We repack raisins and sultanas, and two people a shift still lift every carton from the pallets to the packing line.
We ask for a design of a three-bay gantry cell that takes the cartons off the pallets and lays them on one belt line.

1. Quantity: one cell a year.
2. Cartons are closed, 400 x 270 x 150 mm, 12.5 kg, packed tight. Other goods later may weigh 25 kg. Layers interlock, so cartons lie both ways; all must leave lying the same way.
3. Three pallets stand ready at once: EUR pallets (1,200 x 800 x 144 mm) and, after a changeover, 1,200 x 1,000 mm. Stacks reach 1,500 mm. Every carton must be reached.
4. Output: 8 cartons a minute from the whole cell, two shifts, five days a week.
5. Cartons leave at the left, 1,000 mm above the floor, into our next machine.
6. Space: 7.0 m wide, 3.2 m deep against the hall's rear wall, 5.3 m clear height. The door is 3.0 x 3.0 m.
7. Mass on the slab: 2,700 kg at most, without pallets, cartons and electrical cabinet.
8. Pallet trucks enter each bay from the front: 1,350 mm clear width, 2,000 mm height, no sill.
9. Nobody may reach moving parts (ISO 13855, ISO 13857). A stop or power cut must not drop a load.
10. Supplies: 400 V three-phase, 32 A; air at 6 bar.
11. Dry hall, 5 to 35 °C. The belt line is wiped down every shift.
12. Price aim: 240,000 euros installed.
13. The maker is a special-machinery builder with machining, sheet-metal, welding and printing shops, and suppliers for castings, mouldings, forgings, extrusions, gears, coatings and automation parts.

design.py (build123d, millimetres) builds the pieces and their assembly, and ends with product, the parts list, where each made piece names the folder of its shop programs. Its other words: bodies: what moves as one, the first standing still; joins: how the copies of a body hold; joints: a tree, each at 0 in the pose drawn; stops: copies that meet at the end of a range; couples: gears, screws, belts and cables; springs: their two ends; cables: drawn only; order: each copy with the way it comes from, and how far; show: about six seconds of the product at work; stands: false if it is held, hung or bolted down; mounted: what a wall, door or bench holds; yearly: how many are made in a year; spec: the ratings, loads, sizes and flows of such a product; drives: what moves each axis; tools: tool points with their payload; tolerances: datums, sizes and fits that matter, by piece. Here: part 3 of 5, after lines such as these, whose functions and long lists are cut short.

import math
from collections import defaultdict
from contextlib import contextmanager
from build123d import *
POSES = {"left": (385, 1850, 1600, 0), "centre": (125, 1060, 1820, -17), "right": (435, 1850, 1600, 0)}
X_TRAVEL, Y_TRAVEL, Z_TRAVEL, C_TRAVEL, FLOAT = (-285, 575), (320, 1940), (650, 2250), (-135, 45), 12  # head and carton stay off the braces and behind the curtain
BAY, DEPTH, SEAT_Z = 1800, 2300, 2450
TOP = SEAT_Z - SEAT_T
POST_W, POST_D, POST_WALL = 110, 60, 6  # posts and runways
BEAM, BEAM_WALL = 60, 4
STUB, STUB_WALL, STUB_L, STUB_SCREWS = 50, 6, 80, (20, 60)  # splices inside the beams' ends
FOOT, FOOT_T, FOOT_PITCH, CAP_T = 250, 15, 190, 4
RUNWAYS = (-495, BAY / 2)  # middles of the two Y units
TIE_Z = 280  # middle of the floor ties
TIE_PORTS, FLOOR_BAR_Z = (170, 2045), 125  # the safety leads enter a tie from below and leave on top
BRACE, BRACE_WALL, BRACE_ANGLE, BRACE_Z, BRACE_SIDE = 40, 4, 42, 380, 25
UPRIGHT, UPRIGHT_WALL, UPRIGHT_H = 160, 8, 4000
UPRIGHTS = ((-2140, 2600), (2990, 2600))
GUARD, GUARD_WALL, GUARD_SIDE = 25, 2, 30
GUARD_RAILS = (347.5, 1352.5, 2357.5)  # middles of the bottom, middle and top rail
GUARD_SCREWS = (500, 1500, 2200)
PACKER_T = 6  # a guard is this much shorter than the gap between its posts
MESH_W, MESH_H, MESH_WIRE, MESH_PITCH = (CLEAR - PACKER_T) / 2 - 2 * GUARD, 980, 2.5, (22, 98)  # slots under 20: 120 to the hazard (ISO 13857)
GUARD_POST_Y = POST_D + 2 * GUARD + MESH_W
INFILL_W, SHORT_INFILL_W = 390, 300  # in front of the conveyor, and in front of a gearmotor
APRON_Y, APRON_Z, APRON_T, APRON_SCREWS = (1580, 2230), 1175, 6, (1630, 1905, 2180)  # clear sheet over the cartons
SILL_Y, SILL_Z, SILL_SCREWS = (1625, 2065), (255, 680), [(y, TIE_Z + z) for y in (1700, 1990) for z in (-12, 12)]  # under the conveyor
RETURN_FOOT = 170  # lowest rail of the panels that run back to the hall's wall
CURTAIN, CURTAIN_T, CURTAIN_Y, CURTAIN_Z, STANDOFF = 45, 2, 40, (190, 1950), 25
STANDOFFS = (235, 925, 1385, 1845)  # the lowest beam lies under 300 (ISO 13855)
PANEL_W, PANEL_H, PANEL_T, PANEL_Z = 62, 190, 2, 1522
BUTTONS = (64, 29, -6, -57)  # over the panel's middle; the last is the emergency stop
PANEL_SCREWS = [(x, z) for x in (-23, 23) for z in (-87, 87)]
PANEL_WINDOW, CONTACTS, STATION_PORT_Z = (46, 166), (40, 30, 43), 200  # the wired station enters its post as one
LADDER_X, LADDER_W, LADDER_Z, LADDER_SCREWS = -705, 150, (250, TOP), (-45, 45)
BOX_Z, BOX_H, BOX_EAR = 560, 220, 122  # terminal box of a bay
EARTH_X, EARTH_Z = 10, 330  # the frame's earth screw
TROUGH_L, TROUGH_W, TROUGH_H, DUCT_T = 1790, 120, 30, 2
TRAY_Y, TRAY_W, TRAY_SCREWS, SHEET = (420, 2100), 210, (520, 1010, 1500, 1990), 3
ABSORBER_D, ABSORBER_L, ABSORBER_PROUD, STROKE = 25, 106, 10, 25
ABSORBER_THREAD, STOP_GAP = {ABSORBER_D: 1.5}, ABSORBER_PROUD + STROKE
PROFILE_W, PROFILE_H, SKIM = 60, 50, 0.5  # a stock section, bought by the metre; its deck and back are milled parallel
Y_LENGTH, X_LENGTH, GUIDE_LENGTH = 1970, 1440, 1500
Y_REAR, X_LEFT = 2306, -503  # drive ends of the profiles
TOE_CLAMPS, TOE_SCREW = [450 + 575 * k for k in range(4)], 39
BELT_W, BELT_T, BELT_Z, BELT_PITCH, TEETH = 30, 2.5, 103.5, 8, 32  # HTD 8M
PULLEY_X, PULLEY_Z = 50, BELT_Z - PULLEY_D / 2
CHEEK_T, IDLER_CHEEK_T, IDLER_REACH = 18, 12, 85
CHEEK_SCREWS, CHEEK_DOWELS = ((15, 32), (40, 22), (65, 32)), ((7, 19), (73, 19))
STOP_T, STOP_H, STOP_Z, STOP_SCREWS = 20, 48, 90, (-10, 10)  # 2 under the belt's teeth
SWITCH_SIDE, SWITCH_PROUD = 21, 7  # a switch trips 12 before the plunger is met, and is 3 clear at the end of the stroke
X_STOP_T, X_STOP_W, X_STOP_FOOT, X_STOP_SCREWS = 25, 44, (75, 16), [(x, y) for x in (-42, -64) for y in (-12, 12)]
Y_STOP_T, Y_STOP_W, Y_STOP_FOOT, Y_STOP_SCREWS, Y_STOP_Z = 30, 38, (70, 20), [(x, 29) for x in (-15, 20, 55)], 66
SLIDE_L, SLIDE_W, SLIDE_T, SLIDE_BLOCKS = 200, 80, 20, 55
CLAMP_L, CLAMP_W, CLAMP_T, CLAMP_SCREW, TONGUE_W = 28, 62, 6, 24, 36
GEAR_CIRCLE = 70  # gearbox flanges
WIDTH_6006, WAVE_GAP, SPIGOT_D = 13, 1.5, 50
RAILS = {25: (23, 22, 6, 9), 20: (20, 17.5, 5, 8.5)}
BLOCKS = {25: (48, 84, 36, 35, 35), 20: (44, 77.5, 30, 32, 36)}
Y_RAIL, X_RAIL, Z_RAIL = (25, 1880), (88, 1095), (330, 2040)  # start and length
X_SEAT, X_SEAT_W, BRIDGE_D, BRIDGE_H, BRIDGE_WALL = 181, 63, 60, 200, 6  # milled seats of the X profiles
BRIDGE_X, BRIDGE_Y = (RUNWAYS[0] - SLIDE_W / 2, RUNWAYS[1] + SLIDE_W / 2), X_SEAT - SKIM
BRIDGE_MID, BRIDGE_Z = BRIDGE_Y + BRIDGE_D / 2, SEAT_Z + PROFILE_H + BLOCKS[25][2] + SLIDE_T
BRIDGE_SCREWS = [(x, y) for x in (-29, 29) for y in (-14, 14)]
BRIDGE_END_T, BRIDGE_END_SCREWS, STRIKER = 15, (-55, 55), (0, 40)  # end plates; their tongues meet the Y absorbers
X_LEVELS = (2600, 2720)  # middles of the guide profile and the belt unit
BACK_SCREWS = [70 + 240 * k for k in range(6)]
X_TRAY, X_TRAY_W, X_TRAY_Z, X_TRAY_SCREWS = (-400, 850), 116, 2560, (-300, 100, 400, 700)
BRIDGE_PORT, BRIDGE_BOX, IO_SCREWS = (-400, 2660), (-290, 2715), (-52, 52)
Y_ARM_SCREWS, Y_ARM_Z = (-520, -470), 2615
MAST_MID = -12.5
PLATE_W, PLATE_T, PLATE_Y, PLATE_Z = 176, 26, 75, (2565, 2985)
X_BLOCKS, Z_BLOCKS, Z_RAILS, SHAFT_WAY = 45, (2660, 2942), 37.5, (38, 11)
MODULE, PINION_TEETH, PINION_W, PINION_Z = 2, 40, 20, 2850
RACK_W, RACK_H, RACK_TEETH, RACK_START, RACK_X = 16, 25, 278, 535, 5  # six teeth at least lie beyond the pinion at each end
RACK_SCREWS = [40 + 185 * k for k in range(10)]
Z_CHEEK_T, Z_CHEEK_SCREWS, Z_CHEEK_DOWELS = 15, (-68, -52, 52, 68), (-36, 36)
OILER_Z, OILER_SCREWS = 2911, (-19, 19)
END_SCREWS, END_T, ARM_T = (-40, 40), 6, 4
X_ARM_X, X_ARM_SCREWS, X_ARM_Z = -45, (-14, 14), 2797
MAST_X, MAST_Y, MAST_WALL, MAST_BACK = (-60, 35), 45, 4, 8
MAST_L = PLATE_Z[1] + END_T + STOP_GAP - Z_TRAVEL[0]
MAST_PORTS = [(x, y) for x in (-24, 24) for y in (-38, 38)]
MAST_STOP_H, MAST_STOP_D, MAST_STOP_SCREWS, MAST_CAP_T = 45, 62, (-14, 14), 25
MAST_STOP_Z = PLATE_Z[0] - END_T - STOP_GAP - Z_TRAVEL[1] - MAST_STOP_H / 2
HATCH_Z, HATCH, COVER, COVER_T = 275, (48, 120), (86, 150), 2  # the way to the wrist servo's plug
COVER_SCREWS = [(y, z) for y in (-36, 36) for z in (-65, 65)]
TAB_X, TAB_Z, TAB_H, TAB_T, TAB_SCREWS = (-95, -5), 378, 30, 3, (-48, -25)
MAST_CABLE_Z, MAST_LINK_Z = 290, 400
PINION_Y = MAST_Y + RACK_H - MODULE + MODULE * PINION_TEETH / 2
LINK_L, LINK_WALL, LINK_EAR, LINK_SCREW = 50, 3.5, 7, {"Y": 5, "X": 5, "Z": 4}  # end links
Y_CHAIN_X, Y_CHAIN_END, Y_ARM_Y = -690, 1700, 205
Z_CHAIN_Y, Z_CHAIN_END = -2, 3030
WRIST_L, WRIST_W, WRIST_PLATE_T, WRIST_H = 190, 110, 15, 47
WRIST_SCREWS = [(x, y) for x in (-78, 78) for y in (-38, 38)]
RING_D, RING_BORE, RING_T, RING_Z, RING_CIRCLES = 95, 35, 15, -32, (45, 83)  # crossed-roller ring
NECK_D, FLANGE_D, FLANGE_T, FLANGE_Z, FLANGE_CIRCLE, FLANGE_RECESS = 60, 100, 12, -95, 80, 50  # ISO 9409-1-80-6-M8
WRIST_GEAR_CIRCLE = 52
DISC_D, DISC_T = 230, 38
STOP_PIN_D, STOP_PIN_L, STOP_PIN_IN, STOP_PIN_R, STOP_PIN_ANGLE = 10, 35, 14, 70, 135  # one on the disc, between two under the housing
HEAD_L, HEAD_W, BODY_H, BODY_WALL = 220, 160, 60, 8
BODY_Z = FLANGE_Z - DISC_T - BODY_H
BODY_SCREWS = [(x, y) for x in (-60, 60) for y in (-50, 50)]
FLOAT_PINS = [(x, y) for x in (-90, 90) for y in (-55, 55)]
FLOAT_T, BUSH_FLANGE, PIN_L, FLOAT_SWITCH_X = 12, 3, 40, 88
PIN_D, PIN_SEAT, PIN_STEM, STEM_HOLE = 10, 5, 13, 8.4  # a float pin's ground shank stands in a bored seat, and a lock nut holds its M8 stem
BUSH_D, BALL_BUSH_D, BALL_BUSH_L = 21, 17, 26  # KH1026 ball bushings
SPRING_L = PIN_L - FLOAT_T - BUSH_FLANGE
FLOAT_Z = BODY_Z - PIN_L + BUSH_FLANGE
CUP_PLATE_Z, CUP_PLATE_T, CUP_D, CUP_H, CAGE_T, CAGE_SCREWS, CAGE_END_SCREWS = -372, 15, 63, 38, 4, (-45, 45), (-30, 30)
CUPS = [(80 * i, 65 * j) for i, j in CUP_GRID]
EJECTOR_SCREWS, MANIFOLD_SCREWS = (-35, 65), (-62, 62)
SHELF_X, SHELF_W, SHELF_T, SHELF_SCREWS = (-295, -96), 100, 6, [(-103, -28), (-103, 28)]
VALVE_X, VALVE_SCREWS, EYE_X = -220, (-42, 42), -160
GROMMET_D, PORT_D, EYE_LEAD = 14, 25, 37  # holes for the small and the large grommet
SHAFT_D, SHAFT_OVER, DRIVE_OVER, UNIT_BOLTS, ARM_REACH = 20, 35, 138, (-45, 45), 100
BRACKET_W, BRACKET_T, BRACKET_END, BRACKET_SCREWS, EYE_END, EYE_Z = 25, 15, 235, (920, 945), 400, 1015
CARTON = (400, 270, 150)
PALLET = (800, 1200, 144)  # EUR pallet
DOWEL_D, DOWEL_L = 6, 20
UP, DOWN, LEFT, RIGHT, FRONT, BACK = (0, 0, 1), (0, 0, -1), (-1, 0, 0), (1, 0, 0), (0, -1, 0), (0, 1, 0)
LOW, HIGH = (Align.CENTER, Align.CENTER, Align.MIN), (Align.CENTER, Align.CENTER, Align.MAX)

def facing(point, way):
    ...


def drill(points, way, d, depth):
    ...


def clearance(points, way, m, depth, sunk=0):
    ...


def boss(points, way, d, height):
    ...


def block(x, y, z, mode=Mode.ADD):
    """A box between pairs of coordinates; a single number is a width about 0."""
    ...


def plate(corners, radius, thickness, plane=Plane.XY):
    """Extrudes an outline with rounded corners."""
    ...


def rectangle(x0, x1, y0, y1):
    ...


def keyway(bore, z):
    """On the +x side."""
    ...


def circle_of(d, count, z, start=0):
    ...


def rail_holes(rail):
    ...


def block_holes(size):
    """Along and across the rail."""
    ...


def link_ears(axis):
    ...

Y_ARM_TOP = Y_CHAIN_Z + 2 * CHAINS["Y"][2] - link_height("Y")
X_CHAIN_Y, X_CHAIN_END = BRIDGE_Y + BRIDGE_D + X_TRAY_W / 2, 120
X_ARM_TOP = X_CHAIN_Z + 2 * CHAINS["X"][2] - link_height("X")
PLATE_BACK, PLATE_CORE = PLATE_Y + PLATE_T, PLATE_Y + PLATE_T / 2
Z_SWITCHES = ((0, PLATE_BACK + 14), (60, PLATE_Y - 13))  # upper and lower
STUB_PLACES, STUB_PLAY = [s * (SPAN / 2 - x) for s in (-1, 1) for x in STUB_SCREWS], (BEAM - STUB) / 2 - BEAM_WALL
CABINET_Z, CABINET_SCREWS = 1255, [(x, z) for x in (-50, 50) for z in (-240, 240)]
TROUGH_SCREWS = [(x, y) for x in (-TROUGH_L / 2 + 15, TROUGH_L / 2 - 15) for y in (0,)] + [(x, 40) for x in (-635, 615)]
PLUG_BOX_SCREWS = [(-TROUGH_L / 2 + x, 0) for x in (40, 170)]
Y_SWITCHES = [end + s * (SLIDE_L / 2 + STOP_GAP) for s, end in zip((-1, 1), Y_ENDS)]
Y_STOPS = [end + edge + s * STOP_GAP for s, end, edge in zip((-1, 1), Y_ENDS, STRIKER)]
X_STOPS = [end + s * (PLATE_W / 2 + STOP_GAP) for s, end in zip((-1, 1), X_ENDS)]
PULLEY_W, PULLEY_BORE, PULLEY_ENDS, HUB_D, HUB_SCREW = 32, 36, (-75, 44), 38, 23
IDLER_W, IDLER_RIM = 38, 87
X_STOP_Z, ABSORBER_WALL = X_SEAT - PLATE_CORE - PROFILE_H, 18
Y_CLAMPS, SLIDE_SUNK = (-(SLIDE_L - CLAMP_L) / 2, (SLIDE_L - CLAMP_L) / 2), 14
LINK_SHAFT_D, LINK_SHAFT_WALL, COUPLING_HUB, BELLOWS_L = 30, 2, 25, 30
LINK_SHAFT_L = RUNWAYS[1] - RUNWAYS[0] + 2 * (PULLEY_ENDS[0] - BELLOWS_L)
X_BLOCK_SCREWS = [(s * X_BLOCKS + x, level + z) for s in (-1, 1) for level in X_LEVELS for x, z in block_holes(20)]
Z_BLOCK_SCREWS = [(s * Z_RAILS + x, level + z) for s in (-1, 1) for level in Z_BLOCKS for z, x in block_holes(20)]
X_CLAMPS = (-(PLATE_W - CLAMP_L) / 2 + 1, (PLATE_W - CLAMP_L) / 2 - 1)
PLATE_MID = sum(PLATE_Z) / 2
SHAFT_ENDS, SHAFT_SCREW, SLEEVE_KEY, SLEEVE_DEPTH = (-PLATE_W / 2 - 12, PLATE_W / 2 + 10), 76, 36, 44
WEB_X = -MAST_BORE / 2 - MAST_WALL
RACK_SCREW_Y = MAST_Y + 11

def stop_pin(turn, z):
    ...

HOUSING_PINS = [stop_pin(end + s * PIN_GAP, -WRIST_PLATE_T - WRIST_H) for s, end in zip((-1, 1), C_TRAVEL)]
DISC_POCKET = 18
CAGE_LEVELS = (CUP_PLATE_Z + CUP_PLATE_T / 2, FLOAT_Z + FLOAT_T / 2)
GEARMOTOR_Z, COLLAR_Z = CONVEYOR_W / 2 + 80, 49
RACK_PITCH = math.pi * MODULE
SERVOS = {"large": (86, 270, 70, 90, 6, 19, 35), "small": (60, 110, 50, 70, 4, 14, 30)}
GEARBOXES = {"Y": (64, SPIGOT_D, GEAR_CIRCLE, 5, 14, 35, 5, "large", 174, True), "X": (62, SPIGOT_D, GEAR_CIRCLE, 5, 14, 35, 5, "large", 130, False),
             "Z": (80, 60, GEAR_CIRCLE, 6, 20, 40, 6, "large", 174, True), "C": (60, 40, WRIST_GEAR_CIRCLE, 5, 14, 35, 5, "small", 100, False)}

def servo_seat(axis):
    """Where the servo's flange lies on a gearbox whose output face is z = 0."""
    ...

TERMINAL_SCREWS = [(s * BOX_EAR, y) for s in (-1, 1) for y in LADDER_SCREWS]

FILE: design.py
def make_gearmotor():
    """Shaft-mounted worm gearmotor, about its hollow shaft: the motor hangs toward -y, the torque arm reaches the side at z = -80."""
    with BuildPart() as part:
        plate(rectangle(-48, 68, -62, 48), 14, 76, Plane.XY.offset(-38))
        boss([(0, 0, -42)], UP, 84, 84)
        boss([(35, -62, 0)], FRONT, 64, 45)
        boss([(35, -100, 0)], FRONT, 120, 10)
        boss([(35, -110, 0)], FRONT, 108, 170)
        with Locations(facing((35, -190, 0), FRONT)):
            with PolarLocations(56, 16):
                Box(10, 3, 140)  # cooling ribs
        boss([(35, -275, 0)], FRONT, 124, 65)
        block((85, 145), (-215, -125), 84)
        block((30, ARM_REACH + 14), (-24, 4), (-42, -37))
        boss([(ARM_REACH, -10, -37)], DOWN, 24, 43)
        clearance([(ARM_REACH, -10, -37)], UP, 8, 43)
        drill([(0, 0, 42)], UP, 35.1, 84)
    return part.part


def make_gearmotor_shaft():
    with BuildPart() as part:
        boss([(0, 0, -43)], UP, 35, 98)
        drill([(0, 0, -43)], DOWN, SHAFT_D, 98)
        keyway(SHAFT_D, (-43, 55))
        drill([(0, 17.5, COLLAR_Z)], BACK, 6, 10)
    return part.part


def make_photo_eye():
    """On its bracket; y is the height. It looks across the belt under the guide rod."""
    with BuildPart() as part:
        block(24, (908, EYE_Z + 11), (0, 4))
        block(20, (EYE_Z - 11, EYE_Z + 11), (-8, 22))
        clearance([(0, z, 0) for z in BRACKET_SCREWS], DOWN, 4, 4)
    return part.part


def make_pallet():
    width, length, height = PALLET
    with BuildPart() as part:
        for x, w in ((-350, 100), (0, 145), (350, 100)):
            block((x - w / 2, x + w / 2), length, (0, 22))
            for y in (-527.5, 0, 527.5):
                block((x - w / 2, x + w / 2), (y - 72.5, y + 72.5), (22, 100))
        for y in (-527.5, 0, 527.5):
            block(width, (y - 72.5, y + 72.5), (100, 122))
        for x, w in ((-327.5, 145), (-163, 100), (0, 145), (163, 100), (327.5, 145)):
            block((x - w / 2, x + w / 2), length, (122, height))
    return part.part


def make_carton():
    with BuildPart() as part:
        Box(*CARTON, align=LOW)
        chamfer(part.edges(), 3)
    return part.part


# ==== Layout: where each copy stands, which body carries it, and when it goes in
places, bodies = defaultdict(list), defaultdict(list, frame=[])
joins, joints, couples, drives, stops, springs, tools, cables, mounted, order = ([] for _ in range(10))
benches = [order]


def digits(vector):
    return [round(v, 4) + 0.0 for v in vector]


def laid(origin, x, z):
    return Location(Plane(origin, x_dir=x, z_dir=z))


def join(how, *sets):
    """Joins each copy of the first list to each of the second, each of that to each of the third, and so on."""
    joins.extend([a, b, how] for first, second in zip(sets, sets[1:]) for a in first for b in second)


@contextmanager
def aside(name):
    """What is fitted inside is built on the bench, and goes in later as one."""
    benches.append([])
    yield ["@" + name]
    order.append({"group": name, "steps": benches.pop()})


class Site:
    """A frame of coordinates on one body."""

    def __init__(self, frame=Location(), body="frame"):
        self.frame, self.body = frame, body

    def at(self, place=Location(), body=None):
        return Site(self.frame * place, body or self.body)

    def point(self, p):
        return (self.frame * Pos(*p)).position

    def way(self, v):
        return self.point(v) - self.frame.position

    def add(self, piece, *spots):
        names = []
        for spot in spots or [Location()]:
            places[piece].append(self.frame * spot)
            names.append(f"{piece}-{len(places[piece])}")
        bodies[self.body] += names
        return names

    def bring(self, names, way=UP, travel=60, then=None):
        """The way in, told from the piece's place outward; then is a second move."""
        route = {"path": [digits(self.way(way) * travel), digits(self.way(then))]} if then else {"from": digits(self.way(way)), "travel": travel}
        benches[-1].append({"put": names, **(route if benches[-1] else {})})
        return names

    def fit(self, piece, *spots, way=UP, travel=60, then=None):
        return self.bring(self.add(piece, *spots), way, travel, then)

    def screw(self, m, length, points, way, travel=0, then=None):
        return self.fit(f"Screw M{m}x{length}", *[facing(p, way) for p in points], way=way, travel=travel or length + 15, then=then)

    def joint(self, name, kind, axis, at=(0, 0, 0), span=None, **more):
        """A joint on this body, which moves the body of the same name."""
        joints.append({"name": name, "type": kind, "on": self.body, "moves": name, "at": digits(self.point(at)), "axis": digits(self.way(axis)), **({"range": list(span)} if span else {}), **more})
        return self.at(body=name)


def thread_in(names):
    benches[-1].append({"put": names, "in_place": "threaded"})
    return names


def cable(d, finish, *corners):
    """Corners are (site, point) or (site, point, bend radius)."""
    points = [corner[0].point(corner[1]) for corner in corners]
    ways = [(b - a).normalized() for a, b in zip(points, points[1:])]
    through = [(corners[0][0].body, points[0], ways[0])]
    for corner, p, before, after in zip(corners[1:], points[1:], ways, ways[1:]):
        reach = (corner[2] if len(corner) > 2 else 3.3 * d) * math.tan(math.radians(before.get_angle(after)) / 2)
        for spot, way in ((p - before * reach, before), (p + after * reach, after)):
            if (spot - through[-1][1]).dot(way) > 0.5:
                through.append((corner[0].body, spot, way))
    through.append((corners[-1][0].body, points[-1], ways[-1]))
    cables.append({"d": d, "finish": finish, "through": [[body, digits(p), digits(way)] for body, p, way in through]})


def on(site, *points):
    return [(site, p) for p in points]


floor = Site()
POSTS = [BAY * (k - 1.5) for k in range(4)]
BAYS = dict(zip(POSES, (-BAY, 0, BAY)))
REAR = DEPTH - POST_D
ORANGE, BLACK, GREY, BLUE, EARTH = "orange rubber", "black rubber", "grey rubber", "blue plastic", "#8fae2a plastic"


def weld_seats(line, runway):
    join("weld", runway, line.fit("Seat pad", *[Pos(0, y, TOP) for y in TOE_CLAMPS]))


BEAM_PLACES = ((BEAM / 2, TOP - BEAM / 2), (DEPTH - BEAM / 2, TOP - BEAM / 2), (DEPTH - BEAM / 2, TIE_Z))


def build_side_frame(k):
    line, side = floor.at(Pos(POSTS[k], 0, 0)), 1 if k else -1
    with aside(f"side frame {k + 1}") as group:
        feet = line.fit("Foot plate", *[Pos(0, y, 0) for y in (POST_D / 2, DEPTH - POST_D / 2)])
        pair = line.fit("Station post" if k else "Corner post", Pos(0, POST_D / 2, 0)) + line.fit("Rear post", Pos(0, DEPTH - POST_D / 2, 0) * Rot(0, 0, 180))
        for post_, foot, y in zip(pair, feet, (POST_D / 2, DEPTH - POST_D / 2)):
            join("weld", [foot], [post_], line.fit("Post cap", Pos(0, y, TOP - CAP_T)))
        for piece, z in (("Floor tie", TIE_Z), ("Floor bar", FLOOR_BAR_Z)):
            join("weld", pair, line.fit(piece, Pos(0, 0, z), way=LEFT, travel=95))
        join("weld", pair, line.fit("Brace", Pos(-side * BRACE_SIDE, POST_D, BRACE_Z) * Rot(0, 0, 90) * Rot(0, -BRACE_ANGLE, 0), way=(-side, 0, 0), travel=120))
        runway = line.fit("Runway", Pos(0, 0, TOP - POST_D / 2), travel=100)
        join("weld", pair, runway)
        if k:
            weld_seats(line, runway)
        for s in [s for s in (-1, 1) if 0 <= k + s < len(POSTS)]:
            stubs = line.fit("Beam stub", *[Pos(s * (POST_W + STUB_L) / 2 - STUB_L / 2, y + STUB_PLAY, z + STUB_PLAY) for y, z in BEAM_PLACES], way=(s, 0, 0))
            join("weld", pair[:1], stubs[:1])
            join("weld", pair[1:], stubs[1:])
    mounted.extend(feet)
    floor.bring(group, RIGHT, STUB_L + 60)
    for y, s in zip(TIE_PORTS, (-1, 1)):
        join("press", [f"Floor tie-{k + 1}"], line.fit("Large grommet", facing((0, y, TIE_Z + s * BEAM / 2), (0, 0, s)), way=(0, 0, s), travel=10))


def build_frame():
    """Four side frames and three tops are welded, milled and painted in the shop, and screwed together on site."""
    build_side_frame(0)
    for k, (bay, x) in enumerate(BAYS.items(), 1):
        front, rear, low = (Pos(x, y, z) for y, z in BEAM_PLACES)
        with aside(f"{bay} top") as top:
            line = floor.at(Pos(x + RUNWAYS[0], 0, 0))
            runway = line.fit("Runway", Pos(0, 0, TOP - POST_D / 2))
            join("weld", floor.fit("Front beam", front, way=FRONT), runway, floor.fit("Rear beam", rear, way=BACK))
            weld_seats(line, runway)
        floor.bring(top, RIGHT, STUB_L + 60)
        floor.fit("Rear beam", low, way=RIGHT, travel=STUB_L + 60)
        build_side_frame(k)
        for way in (UP, BACK):
            floor.screw(8, 12, [Vector(x + u, y, z) + Vector(way) * BEAM / 2 for y, z in BEAM_PLACES for u in STUB_PLACES], way)
    for x, y in UPRIGHTS:
        foot = floor.fit("Foot plate", Pos(x, y, 0))
        join("weld", foot, floor.fit("Upright", Pos(x, y, 0)), floor.fit("Upright cap", Pos(x, y, UPRIGHT_H)))
        mounted.extend(foot)


FIELDS = {MESH_W: ("Guard rail", "Mesh"), INFILL_W: ("Infill rail", "Infill mesh"), SHORT_INFILL_W: ("Short infill rail", "Short infill mesh")}


def weld_mesh(site, width, y, level, rails):
    join("weld", site.fit(FIELDS[width][1], laid((6.5, y, sum(GUARD_RAILS[level:level + 2]) / 2), BACK, RIGHT), way=RIGHT), rails[level:level + 2])


def plug_top(site, upright, y, piece="Guard plug"):
    join("press", upright, site.fit(piece, Pos(0, y, GUARD_RAILS[2] + GUARD / 2), travel=20))


def build_guard(k):
    """The conveyor passes through all but the last guard, behind an infill, under an apron and over a sill plate."""
    side, closed = 1 if k else -1, k == len(POSTS) - 1
    site, rear = floor.at(Pos(POSTS[k] + side * GUARD_SIDE, 0, 0)), REAR - PACKER_T
    with aside(f"guard {k + 1}") as panel:
        middle = site.fit("Guard post", Pos(0, GUARD_POST_Y, 0))
        uprights = [(middle, GUARD_POST_Y, "Guard post plug")]
        for out, way in ((-1, FRONT), (1, BACK)):
            shut, centre = closed or out < 0, lambda width: GUARD_POST_Y + out * (GUARD + width / 2)
            widths = (MESH_W if shut else SHORT_INFILL_W if k else INFILL_W, MESH_W, MESH_W)
            pieces = (FIELDS[widths[0]][0], "Guard rail" if shut else "Apron rail", "Guard rail")
            rails = [site.fit(piece, Pos(0, centre(width), z), way=way)[0] for piece, width, z in zip(pieces, widths, GUARD_RAILS)]
            stile = site.fit("Guard stile" if shut else "Short guard stile", Pos(0, centre(2 * MESH_W + GUARD), 0) * Rot(0, 0, 90 + 90 * out), way=way)
            join("weld", middle, rails)
            join("weld", stile, rails[not shut:])
            for level in (0, 1):
                weld_mesh(site, widths[level], centre(widths[level]), level, rails)
            uprights.append((stile, centre(2 * MESH_W + GUARD)))
        for upright in uprights:
            plug_top(site, *upright)
        if not closed:
            join("press", rails[:1], site.fit("Guard plug", laid((0, centre(2 * widths[0]), GUARD_RAILS[0]), RIGHT, BACK), way=BACK, travel=20))
            site.fit("Apron", Pos(side * (GUARD + APRON_T) / 2, 0, 0), way=(side, 0, 0))
            site.screw(5, 40, [(side * (GUARD / 2 + APRON_T), y, GUARD_RAILS[1]) for y in APRON_SCREWS], (side, 0, 0))
            site.fit("Lock nut M5", *[facing((-side * GUARD / 2, y, GUARD_RAILS[1]), (-side, 0, 0)) for y in APRON_SCREWS], way=(-side, 0, 0), travel=15)
    site.bring(panel, (side, 0, 0), 120)
    site.screw(6, 10, [(0, POST_D + GUARD_WALL, z) for z in GUARD_SCREWS], BACK, 50)
    site.fit("Guard packer", *[laid((0, REAR, z), RIGHT, FRONT) for z in GUARD_SCREWS[not closed:]], way=(side, 0, 0))
    site.screw(6, 16, [(0, rear - GUARD_WALL, z) for z in GUARD_SCREWS[not closed:]], FRONT, 50, then=(-130, 0, 0) if closed else None)
    if not closed:
        sill = floor.at(laid((POSTS[k] - BEAM / 2, 0, 0), UP, LEFT))
        sill.fit("Sill plate", travel=30)
        sill.screw(6, 10, [(z, y, SHEET) for y, z in SILL_SCREWS], UP)


def build_return(k):
    """The hall's wall closes the cell's rear. A panel runs back to it from each rear post, and shuts the passage between the two."""
    site, centre = floor.at(Pos(POSTS[k] + (1 if k else -1) * GUARD_SIDE, DEPTH, 0)), GUARD + INFILL_W / 2
    with aside(f"return {k + 1}") as panel:
        near = site.fit("Long guard stile", Pos(0, GUARD / 2, 0))
        rails = site.fit("Infill rail", *[Pos(0, centre, z) for z in (*GUARD_RAILS, RETURN_FOOT)], way=BACK)
        far = site.fit("Long guard stile", Pos(0, 2 * centre - GUARD / 2, 0) * Rot(0, 0, 180), way=BACK)
        join("weld", near, rails, far)
        for level in (0, 1):
            weld_mesh(site, INFILL_W, centre, level, rails)
        plug_top(site, near, GUARD / 2)
        plug_top(site, far, 2 * centre - GUARD / 2)
    site.bring(panel, BACK)
    site.screw(6, 10, [(0, GUARD_WALL, z) for z in GUARD_SCREWS], BACK, 50)


def build_curtain(x, side):
    face = floor.at(laid((x + side * POST_W / 2, CURTAIN_Y, 0), UP, (side, 0, 0)))
    face.fit("Stand-off", *[Pos(z, 0, 0) for z in STANDOFFS])
    face.fit("Curtain guard", Pos(0, 0, STANDOFF))
    base = STANDOFF + CURTAIN_T
    face.screw(6, 35, [(z, 0, base) for z in STANDOFFS[1:-1]], UP, 110)
    face.fit("Light curtain", Pos(0, 0, base))
    face.screw(6, 45, [(z, 0, base + 8) for z in STANDOFFS[::3]], UP, 110)


def build_station(k):
    face = floor.at(laid((POSTS[k], 0, PANEL_Z), RIGHT, FRONT))
    with aside(f"station {k}") as station:
        face.fit("Button plate")
        heads = face.fit("Push button", *[Pos(0, z, PANEL_T) for z in BUTTONS[:2]]) + face.fit("Green lamp", Pos(0, BUTTONS[2], PANEL_T))
        face.fit("Stop collar", Pos(0, BUTTONS[3], PANEL_T))
        heads += face.fit("Stop button", Pos(0, BUTTONS[3], PANEL_T + 1))
        face.fit("Button nut", *[Pos(0, z, -6) for z in BUTTONS], way=DOWN)
        for head, contacts in zip(heads, face.fit("Contact block", *[Pos(0, z, PANEL_T) for z in BUTTONS], way=DOWN)):
            join("clamp", [head], [contacts])
    join("press", [f"Station post-{k}"], floor.fit("Large grommet", facing((POSTS[k], POST_D, STATION_PORT_Z), BACK), way=BACK, travel=10))
    face.bring(station)
    face.screw(4, 10, [(x, z, PANEL_T) for x, z in PANEL_SCREWS], UP)
    edge = CONTACTS[0] / 2
    for upper, lower in zip(BUTTONS, BUTTONS[1:]):
        cable(3, BLACK, *on(face, (edge, upper - 4, -34), (edge + 11, upper - 4, -34), (edge + 11, lower + 4, -34), (edge, lower + 4, -34)))


TROUGH_Z, LEFT_TROUGH, REAR_TROUGH = TIE_Z + BEAM / 2, (POSTS[0] + 50, 1135), 2140


def build_troughs():
    left = floor.at(laid((*LEFT_TROUGH, TROUGH_Z), BACK, UP))
    with aside("left trough") as trough:
        join("press", left.fit("Cable trough"), left.fit("Clinch nut M4", *[facing((x, y, 0), DOWN) for x, y in PLUG_BOX_SCREWS], way=DOWN))
    left.bring(trough, travel=20, then=(0, -90, 0))
    left.screw(5, 10, [(x, y, DUCT_T) for x, y in TROUGH_SCREWS[2:]], UP, 120)
    left.fit("Connector box", Pos(sum(x for x, _ in PLUG_BOX_SCREWS) / 2, 0, DUCT_T))
    left.screw(4, 10, [(x, y, DUCT_T + 4) for x, y in PLUG_BOX_SCREWS], UP)
    earth = floor.at(laid((POSTS[0] + EARTH_X, POST_D, EARTH_Z), RIGHT, BACK))
    earth.fit("Earth lug M6", travel=20)
    earth.screw(6, 10, [(0, 0, 1)], UP)
    for x in BAYS.values():
        rear = floor.at(Pos(x, REAR_TROUGH, TROUGH_Z))
        rear.fit("Cable trough")
        rear.screw(5, 10, [(x, y, DUCT_T) for x, y in TROUGH_SCREWS[:2]], UP, 60)

def build_ladders():
    for bay, x in BAYS.items():
        ladder = floor.at(laid((x + LADDER_X, REAR, 0), UP, FRONT))
        with aside(f"{bay} ladder") as group:
            join("press", ladder.fit("Cable ladder"), ladder.fit("Clinch nut M4", *[facing((BOX_Z + z, y, 0), DOWN) for z, y in TERMINAL_SCREWS], way=DOWN))
            ladder.fit("Terminal box", Pos(BOX_Z, 0, DUCT_T))
            ladder.screw(4, 10, [(BOX_Z + z, y, DUCT_T + 4) for z, y in TERMINAL_SCREWS], UP)
        ladder.bring(group, UP, 4.5, (2300, 0, 0))
        for z, then in ((TOP - BEAM / 2, None), (TIE_Z, (0, -200, 0))):
            ladder.screw(5, 10, [(z, y, DUCT_T) for y in LADDER_SCREWS], UP, 50, then)
    face = floor.at(laid((UPRIGHTS[0][0], UPRIGHTS[0][1] - UPRIGHT / 2, CABINET_Z), UP, FRONT))
    face.fit("Air cabinet", travel=15)
    face.screw(8, 12, [(z, x, 4) for x, z in CABINET_SCREWS], UP)


def ball_bearing(name, inner, outer, spot, way):
    rings = inner.add(f"Bearing {name} inner", spot) + outer.add(f"Bearing {name} outer", spot)
    return inner.bring(rings, way, 60)


def fit_switch(site, piece, seat, way, proud, enter):
    """A switch in its thread, set by turning and locked by a nut."""
    site.fit(piece, facing(Vector(seat) + Vector(way) * proud, way), way=enter)
    site.fit("Switch nut", facing(seat, way), way=way, travel=proud + 3)


def fit_absorber(site, seat, way):
    """Screwed in from the side that its plunger looks to, and locked by a nut."""
    absorber = site.fit("Shock absorber", facing(Vector(seat) + Vector(way) * ABSORBER_PROUD, way), way=way, travel=ABSORBER_L)
    site.fit("Absorber nut", facing(seat, way), way=way, travel=STOP_GAP + 5)
    return absorber


def fit_guide(site, rail_name, size, rail, length):
    site.fit(rail_name)
    _, height, m, sunk = RAILS[size]
    site.screw(m, length, [(x, 0, height - sunk) for x in rail_holes(rail)], UP)


def fit_gearbox(axis, fixed, turning, rotor):
    """Returns the gearbox's input and output. Its fixed, turning and rotor sites lie on its output face."""
    parts = fixed.add(f"{axis} gearbox") + rotor.add(f"{axis} gearbox input", servo_seat(axis)) + turning.add(f"{axis} gearbox output")
    return fixed.bring(parts)[1:]


def fit_servo(name, axis, servo, fixed, gears, follows, ratio, turn=0):
    """Returns the servo's case and rotor."""
    seat = fixed.at(servo_seat(axis) * Rot(0, 0, turn))
    rotor = seat.joint(name + " rotor", "hinge", UP)
    motor = seat.bring(seat.add(servo) + rotor.add(servo + " rotor"))
    *_, circle, m, _, _ = SERVOS[GEARBOXES[axis][7]]
    seat.screw(m, 20, circle_of(circle, 4, 10, 45), UP)
    join("clamp", motor[1:], gears[:1])
    couples.append({"follows": rotor.body, "drive": follows, "ratio": ratio, "between": gears, "unit": True})
    return motor


def belt_unit(name, label, site, axis, keyed, geared):
    """Profile, rail, blocks, switches and both heads. keyed: the side of the pulley's keyed end."""
    length, size, rail, ends, screw = (Y_LENGTH, 25, Y_RAIL, Y_SWITCHES, 25) if axis == "Y" else (X_LENGTH, 20, X_RAIL, X_STOPS, 20)
    unit = {"site": site, "length": length}
    hub = site.at(laid((-PULLEY_X, 0, PULLEY_Z), UP, (0, keyed, 0)))
    wheel, face = hub.at(body=name + " pulley"), Pos(0, 0, PROFILE_W / 2 + CHEEK_T)
    cheek = lambda s: site.at(laid((0, s * PROFILE_W / 2, 0), RIGHT, (0, s, 0)))
    cheek_name = lambda s: "Right drive cheek" if s > 0 else "Left drive cheek"
    with aside(label + " pulley") as pulley:
        unit["shaft"], unit["pulley"] = wheel.fit("Pulley shaft"), wheel.fit("Drive pulley", way=DOWN, travel=100)
        seats = [ball_bearing(6006, wheel, hub, Pos(0, 0, (s * (PROFILE_W + WIDTH_6006) - WIDTH_6006) / 2), (0, 0, s)) for s in (-1, 1)]
        join("press", unit["shaft"], unit["pulley"] + [rings[0] for rings in seats])
        hub.fit("Wave washer", facing((0, 0, -keyed * (PROFILE_W / 2 + WIDTH_6006)), (0, 0, -keyed)), way=(0, 0, -keyed))
    axle = site.at(laid((length + PULLEY_X, 0, PULLEY_Z), RIGHT, BACK))
    idle = axle.joint(label + " idler", "hinge", UP)
    with aside(label + " idler") as idler:
        unit["idler"] = idle.fit("Idler")
        axle.fit("Idler axle", travel=80)
        for s in (-1, 1):
            join("press", unit["idler"], ball_bearing(6002, axle, idle, Pos(0, 0, s * (IDLER_W - 9) / 2 - 4.5), (0, 0, s))[1:])
            axle.fit("Idler spacer", facing((0, 0, s * IDLER_W / 2), (0, 0, s)), way=(0, 0, s))
    if geared:
        site.joint(wheel.body, "hinge", BACK, (-PULLEY_X, 0, PULLEY_Z))
        with aside(label + " gear cheek") as gear_cheek:
            cheek(keyed).fit(cheek_name(keyed))
            unit["gears"] = fit_gearbox(axis, hub.at(face), wheel.at(face), hub.at(face, name + " rotor"))
            hub.screw(5, 20, circle_of(GEAR_CIRCLE, 4, PROFILE_W / 2 + 6, 45), DOWN)
        unit["gearbox"] = hub.at(face)
    with aside(label) as unit["group"]:
        profile = site.fit(f"{axis} profile")
        deck = site.at(Pos(0, 0, PROFILE_H))
        fit_guide(deck, f"{axis} rail", size, rail, screw)
        yield deck, unit
        for x, turn, side in zip(ends, (0, 180), (-1, 1)) if geared else ():
            stop = deck.at(Pos(x + side * STOP_T / 2, 0, 0) * Rot(0, 0, turn))
            stop.fit("Switch block")
            stop.screw(5, 50, [(0, y, STOP_H - 6) for y in STOP_SCREWS], UP)
            fit_switch(stop, "End switch", (STOP_T / 2, side * SWITCH_SIDE, STOP_Z - PROFILE_H), RIGHT, SWITCH_PROUD, LEFT)
        cheek(-keyed).fit(cheek_name(-keyed))
        hub.bring(pulley, UP, 140)
        hub.bring(gear_cheek if geared else cheek(keyed).add(cheek_name(keyed)))
        site.fit("Idler cheek", laid((length, PROFILE_W / 2, 0), LEFT, BACK), way=BACK)
        site.bring(idler, FRONT, 120)
        site.fit("Idler cheek", laid((length, -PROFILE_W / 2 - IDLER_CHEEK_T, 0), LEFT, BACK), way=FRONT)
        for s in (-1, 1):
            join("press", profile, site.fit("Cheek dowel", *[facing((x, s * (PROFILE_W - DOWEL_L) / 2, z), (0, s, 0)) for x, z in CHEEK_DOWELS], way=(0, s, 0), travel=35))
            site.screw(6, 20, [(x, s * (PROFILE_W / 2 + CHEEK_T - 8), z) for x, z in CHEEK_SCREWS], (0, s, 0))
            site.screw(6, 25, [(length - x, s * (PROFILE_W / 2 + IDLER_CHEEK_T), z) for x, z in CHEEK_SCREWS], (0, s, 0))
        site.screw(6, 45, [(length + IDLER_REACH, s * (PROFILE_W + IDLER_CHEEK_T) / 2, PULLEY_Z) for s in (-1, 1)], RIGHT)
        if geared:
            wheel.fit("Set screw M6x10", facing((HUB_D / 2, 0, HUB_SCREW), RIGHT), way=RIGHT, travel=20)
    unit["idler joint"], unit["pulley joint"] = idle.body, wheel.body


belt_unit = contextmanager(belt_unit)
BELT_RATIO = 360 / (TEETH * BELT_PITCH)  # degrees of the pulley for each mm


def fit_belt(unit, axis, carrier, clamps):
    """Threads the belt and clamps its ends; carrier is the unit's frame on the moving body."""
    belt = thread_in(unit["site"].add(f"{axis} belt", Pos(-PULLEY_X, 0, PULLEY_Z)))
    top = BELT_Z + BELT_T
    unit["clamps"] = carrier.fit("Belt clamp", *[Pos(x, 0, top) * Rot(0, 0, turn) for x, turn in zip(clamps, (180, 0))])
    carrier.screw(5, 20, [(x, s * CLAMP_SCREW, top + CLAMP_T) for x in clamps for s in (-1, 1)], UP)
    couples.append({"follows": unit["idler joint"], "drive": unit["pulley joint"], "between": unit["idler"] + unit["pulley"], "belt": belt[0]})
    return belt[0]


def fit_chain(name, axis, piece, base, fixed_link, moving_link, bend, way, span, sheets):
    """The two links and the bend are sites; sheets is the thickness under each link."""
    loop = base.joint(name + " chain", "slide", way, span=[v / 2 for v in span])
    joints[-1]["at"] = digits(bend.frame.position)
    thread_in(fixed_link.add(f"{axis} end link") + moving_link.add(f"{axis} end link") + bend.at(body=loop.body).add(piece))
    for link, sheet in zip((fixed_link, moving_link), sheets):
        link.screw(LINK_SCREW[axis], 6 + sheet if axis == "Z" else 16, [(0, e, 6) for e in link_ears(axis)], UP, 20)
        if axis != "Z":
            link.fit("Lock nut M5", *[facing((0, e, -sheet), DOWN) for e in link_ears(axis)], way=DOWN, travel=15)
    couples.append({"follows": loop.body, "drive": name, "ratio": 0.5, "cable": True})
    return loop


def bends(pose):
    """Middles of the three chains' bends along their axes."""
    x, y, z, _ = pose
    return {"X": 370 + x / 2, "Y": 305 + y / 2, "Z": 2755 + z / 2}


def chain_legs(axis, pose):
    (x, y, z, _), bend = pose, bends(pose)[axis]
    ends = {"X": (bend - X_CHAIN_END, bend - x - MAST_MID - X_ARM_X), "Y": (Y_CHAIN_END - bend, y + Y_ARM_Y - bend), "Z": (bend - Z_CHAIN_END, bend - z - MAST_LINK_Z)}
    return [leg + LINK_L / 2 for leg in ends[axis]]


def chain_name(axis, bay):
    return f"{axis} chain {bay}" if axis == "X" or bay == "centre" else f"{axis} chain"


def build_bridge(bay, ground, bridge, y):
    """The two Y units, their drive and the bridge beam. The right unit is aligned by pushing the bridge along it before its toe clamps are tightened.
    The stop blocks cover the outer clamps at the ends, so they go on last."""
    name, units = f"{bay} Y", []
    tray = ground.at(laid((RUNWAYS[0] - POST_W / 2, 0, TOP - POST_D), BACK, UP))
    tray.fit("Y chain tray", travel=100)
    tray.screw(6, 10, [(x, SHEET, POST_D / 2) for x in TRAY_SCREWS], BACK)
    middle = Y_REAR - y - BRIDGE_MID
    for u, keyed, side in zip(RUNWAYS, (-1, 1), ("left", "right")):
        site = ground.at(laid((u, Y_REAR, SEAT_Z), FRONT, UP))
        with belt_unit(name, f"{name} {side}", site, "Y", keyed, keyed < 0) as (deck, unit):
            rider = deck.at(Pos(middle, 0, 0), bridge.body)
            rider.fit("Guide block 25", *[Pos(s * SLIDE_BLOCKS, 0, 0) for s in (-1, 1)], way=LEFT, travel=middle + 150)
            rider.fit("Y slide", Pos(0, 0, BLOCKS[25][2]))
            rider.screw(6, 12, [(s * SLIDE_BLOCKS + a, b, BLOCKS[25][2] + SLIDE_T - SLIDE_SUNK) for s in (-1, 1) for a, b in block_holes(25)], UP)
        if units:
            line = ground.at(laid((sum(RUNWAYS) / 2, Y_REAR + PULLEY_X, SEAT_Z + PULLEY_Z), UP, RIGHT), unit["pulley joint"])
            near, far = (Pos(0, 0, s * (LINK_SHAFT_L + BELLOWS_L) / 2) for s in (-1, 1))
            join("clamp", units[0]["shaft"], line.fit("Coupling", near), line.fit("Link shaft"), line.fit("Coupling", far), unit["shaft"])
            ground.bring(unit["group"], RIGHT, 30, (0, 0, 200))
        else:
            ground.bring(unit["group"], UP, 200)
        for s in (-1, 1):
            ground.fit("Toe clamp", *[laid((u + s * TOE_SCREW, v, SEAT_Z), (0, -s, 0), UP) for v in TOE_CLAMPS], way=(s, 0, 0), travel=20)
        ground.fit("Flange screw", *[Pos(u + s * TOE_SCREW, v, SEAT_Z + 12) for s in (-1, 1) for v in TOE_CLAMPS], travel=35)
        unit["belt"] = fit_belt(unit, "Y", site.at(body=bridge.body), [middle + a for a in Y_CLAMPS])
        units.append(unit)
    lead = units[0]
    couples.append({"follows": lead["pulley joint"], "drive": name, "ratio": -BELT_RATIO, "between": lead["pulley"] + lead["clamps"][:1], "belt": lead["belt"]})
    motor = fit_servo(name, "Y", "Servo 750 W", lead["gearbox"], lead["gears"], lead["pulley joint"], 10, 180)
    drives.append({"joint": name, "by": motor, "rated": 370, "peak": 590, "speed": 1280, "brake": False})  # 15 and 24 N m: the gearbox's limits
    with aside(f"{bay} bridge") as girder:
        beam = bridge.fit("Bridge beam", Pos(0, BRIDGE_MID, BRIDGE_Z + BRIDGE_H / 2))
        for end, s, unit in zip((BRIDGE_X[0], BRIDGE_X[1] + BRIDGE_END_T), (-1, 1), units):
            unit["striker"] = bridge.fit("Bridge end", laid((end, BRIDGE_MID, BRIDGE_Z), FRONT, LEFT), way=(s, 0, 0))
            join("weld", beam, unit["striker"])
    bridge.bring(girder, UP, 120)
    for end, s in zip(BRIDGE_X, (-1, 1)):
        bridge.screw(10, 30, [(end + s * BRIDGE_END_T, BRIDGE_MID + v, BRIDGE_Z - SLIDE_T / 2) for v in BRIDGE_END_SCREWS], (s, 0, 0))
    for v, way in ((BRIDGE_Y, FRONT), (BRIDGE_Y + BRIDGE_D, BACK)):
        join("press", beam, bridge.fit("Large grommet", facing((BRIDGE_PORT[0], v, BRIDGE_PORT[1]), way), way=way, travel=10))
    bridge.screw(8, 25, [(u + a, BRIDGE_MID + b, BRIDGE_Z + BRIDGE_WALL) for u in RUNWAYS for a, b in BRIDGE_SCREWS], UP, BRIDGE_H + 30)
    for unit, out, side in zip(units, (-1, 1), ("left", "right")):
        site, outer = unit["site"], out * (PROFILE_W + Y_STOP_W) / 2
        for face, s, at, end in zip(Y_STOPS, (1, -1), Y_TRAVEL[::-1], ("rear", "front")):
            with aside(f"{name} {side} {end} stop") as buffer:
                site.fit("Side stop block", laid((face, outer, 0), (s, 0, 0), (0, -s, 0)))
                absorber = fit_absorber(site, (face, outer, Y_STOP_Z), (s, 0, 0))
            site.bring(buffer, (0, out, 0))
            site.screw(8, 50, [(face + s * a, outer + out * Y_STOP_W / 2, h) for a, h in Y_STOP_SCREWS], (0, out, 0))
            stops.append({"joint": name, "at": at - y, "between": unit["striker"] + absorber})
    return lead["site"]


def build_carriage(bay, bridge, carriage, x):
    """The X unit, its guide and drive, and the carriage plate with what it carries."""
    name, middle = f"{bay} X", x + MAST_MID - X_LEFT
    guide, site = (bridge.at(laid((X_LEFT, X_SEAT, level), RIGHT, FRONT)) for level in X_LEVELS)
    blocks = lambda deck: deck.at(body=carriage.body).fit("Guide block 20", *[Pos(middle + s * X_BLOCKS, 0, 0) for s in (-1, 1)], way=LEFT, travel=middle + 150)
    with aside(name + " guide") as lower:
        guide.fit("Guide profile")
        fit_guide(guide.at(Pos(0, 0, PROFILE_H)), "X rail", 20, X_RAIL, 20)
        blocks(guide.at(Pos(0, 0, PROFILE_H)))
        x_absorbers = []
        for face, s in zip(X_STOPS, (1, -1)):
            guide.fit("Stop block", laid((face, 0, PROFILE_H), (s, 0, 0), (0, -s, 0)))
            guide.screw(8, 30, [(face + s * a, b, PROFILE_H + X_STOP_FOOT[1]) for a, b in X_STOP_SCREWS], UP)
            x_absorbers += fit_absorber(guide, (face, 0, PROFILE_H + X_STOP_Z), (s, 0, 0))
    with belt_unit(name, name, site, "X", 1, True) as (deck, unit):
        blocks(deck)
    for group, where in ((lower, guide), (unit["group"], site)):
        where.bring(group, UP, 150)
        where.screw(6, 16, [(a, 0, SKIM - BRIDGE_WALL) for a in BACK_SCREWS], DOWN, BRIDGE_D + 20)
    back = BRIDGE_Y + BRIDGE_D
    bridge.fit("X chain tray", Pos(0, back, X_TRAY_Z), way=BACK)
    bridge.screw(6, 10, [(a, back + SHEET, X_TRAY_Z + 28) for a in X_TRAY_SCREWS], BACK)
    bridge.fit("Y chain arm", laid((0, back, Y_ARM_TOP), RIGHT, DOWN), way=BACK, travel=30)
    bridge.screw(6, 10, [(a, back + ARM_T, Y_ARM_Z) for a in Y_ARM_SCREWS], BACK)
    fit_io_box(bridge, (BRIDGE_BOX[0], back, BRIDGE_BOX[1]))
    mid = carriage.at(Pos(MAST_MID, 0, 0))
    with aside(f"{bay} carriage") as plate_:
        plate_name = mid.fit("Carriage plate", laid((0, PLATE_BACK, PLATE_MID), RIGHT, FRONT))
        mid.fit("Guide block 20", *[laid((s * Z_RAILS, MAST_Y, z), UP, BACK) for s in (-1, 1) for z in Z_BLOCKS], way=FRONT)
        mid.screw(5, 20, [(a, PLATE_BACK - 12, z) for a, z in Z_BLOCK_SCREWS], BACK)
        for s in (-1, 1):
            join("press", plate_name, mid.fit("Cheek dowel", *[facing((s * (PLATE_W - DOWEL_L) / 2, PLATE_CORE, PINION_Z + h), (s, 0, 0)) for h in Z_CHEEK_DOWELS], way=(s, 0, 0), travel=20))
        ends = []
        for piece, spot, z, s in (("Carriage bottom", Pos(0, 0, PLATE_Z[0] - END_T), PLATE_Z[0] - END_T, -1), ("Carriage top", laid((0, 0, PLATE_Z[1]), BACK, UP), PLATE_Z[1] + END_T, 1)):
            way = (0, 0, s)
            ends += mid.fit(piece, spot, way=way)
            mid.screw(6, 16, [(a, PLATE_CORE, z) for a in END_SCREWS], way)
        fit_io_box(mid, (0, PLATE_BACK, Z_BLOCKS[1]))
        mid.fit("X chain arm", Pos(X_ARM_X, PLATE_BACK, X_ARM_TOP - ARM_T), way=BACK)
        mid.screw(6, 16, [(X_ARM_X + a, PLATE_BACK + ARM_T, X_ARM_Z) for a in X_ARM_SCREWS], BACK)
    mid.bring(plate_, FRONT, 350)
    mid.screw(5, 20, [(a, PLATE_Y + 12, z) for a, z in X_BLOCK_SCREWS], FRONT, 60)
    for switch, z, s in zip(Z_SWITCHES, PLATE_Z[::-1], (1, -1)):
        fit_switch(mid, "End switch", (*switch, z + s * END_T), (0, 0, s), SWITCH_PROUD, (0, 0, s))
    belt = fit_belt(unit, "X", site.at(body=carriage.body), [middle + a for a in X_CLAMPS])
    couples.append({"follows": unit["pulley joint"], "drive": name, "ratio": BELT_RATIO, "between": unit["pulley"] + unit["clamps"][:1], "belt": belt})
    motor = fit_servo(name, "X", "Servo 750 W", unit["gearbox"], unit["gears"], unit["pulley joint"], 10, 90)
    drives.append({"joint": name, "by": motor, "rated": 370, "peak": 590, "speed": 1280, "brake": False})
    stops.extend({"joint": name, "at": end - x, "between": plate_name + [absorber]} for end, absorber in zip(X_TRAVEL, x_absorbers))
    return site, ends


def fit_io_box(site, spot):
    face = site.at(laid(spot, RIGHT, BACK))
    face.fit("IO box")
    face.screw(4, 12, [(x, 0, 6) for x in IO_SCREWS], UP)


def build_mast(bay, carriage, mast, z, ends):
    """To change the braked motor, the mast is let down until it rests on the upper absorber's body."""
    name = f"{bay} Z"
    with aside(f"{bay} mast") as column:
        join("press", mast.fit("Mast"), mast.fit("Large grommet", facing((WEB_X, Z_CHAIN_Y, MAST_CABLE_Z), LEFT), way=LEFT))
        rack = mast.fit("Rack", Pos(MAST_MID + RACK_X, MAST_Y, RACK_START), way=BACK)
        mast.fit("Rack screw", *[facing((MAST_MID + RACK_X + RACK_W / 2, RACK_SCREW_Y, RACK_START + h), RIGHT) for h in RACK_SCREWS], way=RIGHT)
        for s in (-1, 1):
            fit_guide(mast.at(laid((MAST_MID + s * Z_RAILS, MAST_Y, 0), UP, BACK)), "Z rail", 20, Z_RAIL, 16)
        mast.fit("Mast cap", Pos(0, 0, MAST_L))
        mast.screw(6, 40, [(a, b, MAST_L + MAST_CAP_T) for a, b in MAST_PORTS], UP)
        upper = fit_absorber(mast, (MAST_MID, PLATE_CORE, MAST_L), DOWN)
        mast.fit("Mast tab", laid((0, -MAST_Y, TAB_Z), RIGHT, FRONT), way=FRONT)
        mast.screw(4, 8, [(a, -MAST_Y - TAB_T, TAB_Z) for a in TAB_SCREWS], FRONT)
    mast.bring(column, UP, PLATE_Z[1] + 150 - z)
    mast.fit("Mast stop", Pos(MAST_MID, MAST_Y, MAST_STOP_Z), way=BACK)
    mast.screw(6, 70, [(MAST_MID + s * Z_RAILS, MAST_Y + MAST_STOP_D, MAST_STOP_Z + h) for s in (-1, 1) for h in MAST_STOP_SCREWS], BACK)
    lower = fit_absorber(mast, (MAST_MID, PLATE_CORE, MAST_STOP_Z + MAST_STOP_H / 2), UP)
    stops.extend({"joint": name, "at": at - z, "between": absorber + [end]} for at, absorber, end in zip(Z_TRAVEL[::-1], (lower, upper), ends))
    radius = MODULE * PINION_TEETH / 2
    phase = math.degrees((PINION_Z - z - RACK_START - RACK_PITCH / 2) % RACK_PITCH / radius)
    axis = carriage.at(laid((MAST_MID, PINION_Y, PINION_Z), FRONT, RIGHT))
    wheel = axis.joint(name + " pinion", "hinge", UP).at(Rot(0, 0, phase))
    with aside(name + " pinion") as shaft_group:
        shaft = wheel.fit("Pinion shaft")
        wheel.fit("Pinion key", Pos(8.5, 0, RACK_X - 1), way=RIGHT)
        pinion = wheel.fit("Pinion", Pos(0, 0, RACK_X), way=DOWN, travel=130)
        wheel.fit("Pinion spacer", Pos(0, 0, -PLATE_W / 2), way=DOWN, travel=110)
        join("press", shaft, ball_bearing(6005, wheel, axis, Pos(0, 0, SHAFT_ENDS[0]), DOWN)[:1])
    face = Pos(0, 0, PLATE_W / 2 + Z_CHEEK_T)
    gearbox = axis.at(face * Rot(0, 0, -90))
    with aside(name + " gear cheek") as gear_cheek:
        axis.fit("Gear cheek", Pos(0, 0, PLATE_W / 2))
        gears = fit_gearbox("Z", gearbox, wheel.at(face), gearbox.at(body=name + " rotor"))
        axis.screw(6, 16, circle_of(GEAR_CIRCLE, 4, PLATE_W / 2 + 7, 45), DOWN)
    axis.bring(shaft_group, LEFT, 100)
    axis.fit("Bearing cheek", laid((0, 0, -PLATE_W / 2), RIGHT, DOWN), way=DOWN)
    axis.bring(gear_cheek)
    wheel.fit("Set screw M5x6", facing((-16, 0, SHAFT_SCREW), LEFT), way=LEFT, travel=15)
    for s in (-1, 1):
        axis.screw(6, 20, [(PINION_Y - PLATE_CORE, h, s * (PLATE_W / 2 + Z_CHEEK_T - 7)) for h in Z_CHEEK_SCREWS], (0, 0, s))
    oiler = carriage.at(laid((MAST_MID + RACK_X, PLATE_BACK, OILER_Z), RIGHT, BACK))
    oiler.fit("Oiler")
    oiler.screw(4, 12, [(a, 0, 4) for a in OILER_SCREWS], UP)
    couples.append({"follows": wheel.body, "drive": name, "ratio": -math.degrees(1 / radius), "between": pinion + rack})
    motor = fit_servo(name, "Z", "Servo 1.5 kW", gearbox, gears, wheel.body, 10)
    drives.append({"joint": name, "by": motor, "rated": 950, "peak": 1520, "speed": 1250, "brake": True})  # 38 and 61 N m: the gearbox's limits


def build_wrist(bay, mast, wrist):
    """Returns the housing's stop pins."""
    name = f"{bay} C"
    with aside(name + " drive") as drive:
        mast.fit("Wrist plate")
        gears = fit_gearbox("C", mast, wrist, mast.at(body=name + " rotor"))
        mast.screw(5, 16, circle_of(WRIST_GEAR_CIRCLE, 4, 6 - WRIST_PLATE_T), DOWN)
        motor = fit_servo(name, "C", "Servo 200 W", mast, gears, name, 50)
    drives.append({"joint": name, "by": motor, "rated": 28, "peak": 64, "speed": 180, "brake": False})
    mast.bring(drive, DOWN, 260)
    mast.screw(6, 25, [(x, y, 7 - WRIST_PLATE_T) for x, y in MAST_PORTS], DOWN)
    hatch = mast.at(laid((MAST_X[1], 0, HATCH_Z), BACK, RIGHT))
    hatch.fit("Mast cover")
    hatch.screw(4, 8, [(y, z, COVER_T) for y, z in COVER_SCREWS], UP)
    bottom = -WRIST_PLATE_T - WRIST_H
    with aside(name + " bearing") as bearing:
        housing = mast.fit("Wrist housing")
        mast.bring(mast.add("Roller ring outer", Pos(0, 0, RING_Z)) + wrist.add("Roller ring inner", Pos(0, 0, RING_Z)))
        mast.screw(4, 20, circle_of(RING_CIRCLES[1], 8, RING_Z + RING_T - 4), UP)
        join("press", housing, mast.fit("Lip seal", Pos(0, 0, bottom), way=DOWN))
        pins = mast.fit("Stop pin", *[facing((x, y, z + STOP_PIN_IN), DOWN) for x, y, z in HOUSING_PINS], way=DOWN)
        join("press", housing, pins)
        flange = wrist.fit("Wrist shaft", way=DOWN, travel=80)
        wrist.screw(4, 20, circle_of(RING_CIRCLES[0], 8, RING_Z + RING_T - 4, 22.5), UP)
        join("press", flange, wrist.fit("Dowel", Pos(FLANGE_CIRCLE / 2, 0, FLANGE_Z - 10), way=DOWN))
    mast.bring(bearing, DOWN)
    mast.screw(8, 50, [(x, y, bottom + 9) for x, y in WRIST_SCREWS], DOWN)
    return pins


CUP_Z, SHELF_Z = CUP_PLATE_Z - CUP_H, CUP_PLATE_Z + CUP_PLATE_T + SHELF_T


def screw_cage(cage, level):
    for s in (-1, 1):
        cage.screw(5, 12, [(x, s * (HEAD_W / 2 + CAGE_T), level) for x in CAGE_SCREWS], (0, s, 0))
    cage.screw(5, 12, [(HEAD_L / 2 + CAGE_T, y, level) for y in CAGE_END_SCREWS], RIGHT)


def build_head(bay, wrist, housing_pins):
    with aside(f"{bay} tool disc") as disc:
        join("press", wrist.fit("Tool disc", Pos(0, 0, FLANGE_Z)), pin := wrist.fit("Stop pin", Pos(*stop_pin(0, FLANGE_Z - STOP_PIN_IN))))
    wrist.bring(disc, DOWN)
    stops.extend({"joint": wrist.body, "at": end - POSES[bay][3], "between": pin + [other]} for end, other in zip(C_TRAVEL, housing_pins))
    wrist.screw(8, 30, circle_of(FLANGE_CIRCLE, 6, FLANGE_Z - DISC_T + DISC_POCKET, 30), DOWN, 60)
    body = wrist.fit("Head body", Pos(0, 0, BODY_Z), way=DOWN)
    wrist.screw(8, 20, [(x, y, BODY_Z + BODY_H - BODY_WALL) for x, y in BODY_SCREWS], DOWN, 90)
    wrist.fit("Ejector", Pos(0, 0, BODY_Z + BODY_WALL), way=RIGHT, travel=200)
    wrist.screw(5, 16, [(x, 0, BODY_Z) for x in EJECTOR_SCREWS], DOWN)
    cage, top = wrist.joint(f"{bay} float", "slide", UP, (0, 0, FLOAT_Z), (0, FLOAT)), BODY_Z - SPRING_L
    with aside(f"{bay} float plate") as deck:
        upper = cage.fit("Float plate", Pos(0, 0, FLOAT_Z))
        bushes = cage.fit("Float bush", *[Pos(x, y, BODY_Z - PIN_L) for x, y in FLOAT_PINS], way=DOWN)
        join("press", upper, bushes)
        for bush, balls in zip(bushes, cage.fit("Ball bushing", *[Pos(x, y, BODY_Z - FLOAT - BALL_BUSH_L) for x, y in FLOAT_PINS])):
            join("press", [bush], [balls])
        coils = cage.fit("Float spring", *[Pos(x, y, top) for x, y in FLOAT_PINS])
        cage.fit("Manifold", Pos(0, 0, FLOAT_Z), way=DOWN)
        cage.screw(5, 16, [(x, 0, FLOAT_Z - 6) for x in MANIFOLD_SCREWS], DOWN)
        fit_switch(cage, "Float switch", (FLOAT_SWITCH_X, 0, FLOAT_Z + FLOAT_T), UP, SPRING_L - FLOAT - 2, UP)  # trips after 8 of the 12
    springs.extend({"copy": coil, "from": [cage.body, digits(cage.point((x, y, top)))], "to": [wrist.body, digits(wrist.point((x, y, BODY_Z)))]} for coil, (x, y) in zip(coils, FLOAT_PINS))
    cage.bring(deck, DOWN)
    pins = wrist.fit("Float pin", *[facing((x, y, BODY_Z + PIN_SEAT), DOWN) for x, y in FLOAT_PINS], way=DOWN, travel=70)
    for s in (-1, 1):
        wrist.fit("Lock nut M8", *[Pos(x, y, BODY_Z + BODY_WALL) for x, y in FLOAT_PINS if s * x > 0], travel=15, then=(40 * s, 0, 0))
    stops.extend({"joint": cage.body, "at": at, "between": [bushes[0], other[0]]} for at, other in ((0, pins), (FLOAT, body)))
    with aside(f"{bay} cup plate") as lower:
        lower_plate = cage.fit("Cup plate", Pos(0, 0, CUP_PLATE_Z))
        cups = cage.fit("Suction cup", *[facing((x, y, CUP_PLATE_Z), DOWN) for x, y in CUPS], way=DOWN)
        cage.fit("Hose fitting", *[Pos(x, y, CUP_PLATE_Z + CUP_PLATE_T) for x, y in CUPS])
        join("press", cage.fit("Valve shelf", Pos(0, 0, SHELF_Z - SHELF_T)), cage.fit("Grommet", Pos(EYE_X + EYE_LEAD, 0, SHELF_Z)))
        cage.screw(5, 16, [(x, y, SHELF_Z) for x, y in SHELF_SCREWS], UP)
        cage.fit("Valve terminal", Pos(VALVE_X, 0, SHELF_Z))
        cage.screw(4, 12, [(VALVE_X + x, s * 38, SHELF_Z + 6) for x, s in zip(VALVE_SCREWS, (-1, 1))], UP)
        cage.fit("Height sensor", laid((EYE_X, 0, SHELF_Z - SHELF_T), RIGHT, DOWN), way=DOWN)
        cage.screw(4, 12, [(EYE_X, s * 15, SHELF_Z - SHELF_T - 6) for s in (-1, 1)], DOWN)
        for s in (-1, 1):
            cage.fit("Cage plate", laid((0, s * HEAD_W / 2, 0), (-s, 0, 0), (0, s, 0)), way=(0, s, 0))
        cage.fit("Cage end", laid((HEAD_L / 2, 0, 0), BACK, RIGHT), way=RIGHT)
        screw_cage(cage, CAGE_LEVELS[0])
    cage.bring(lower, DOWN, 80)
    screw_cage(cage, CAGE_LEVELS[1])
    tools.append({"on": lower_plate[0], "at": digits(cage.point((0, 0, CUP_Z))), "payload_kg": 25})
    return cage, cups
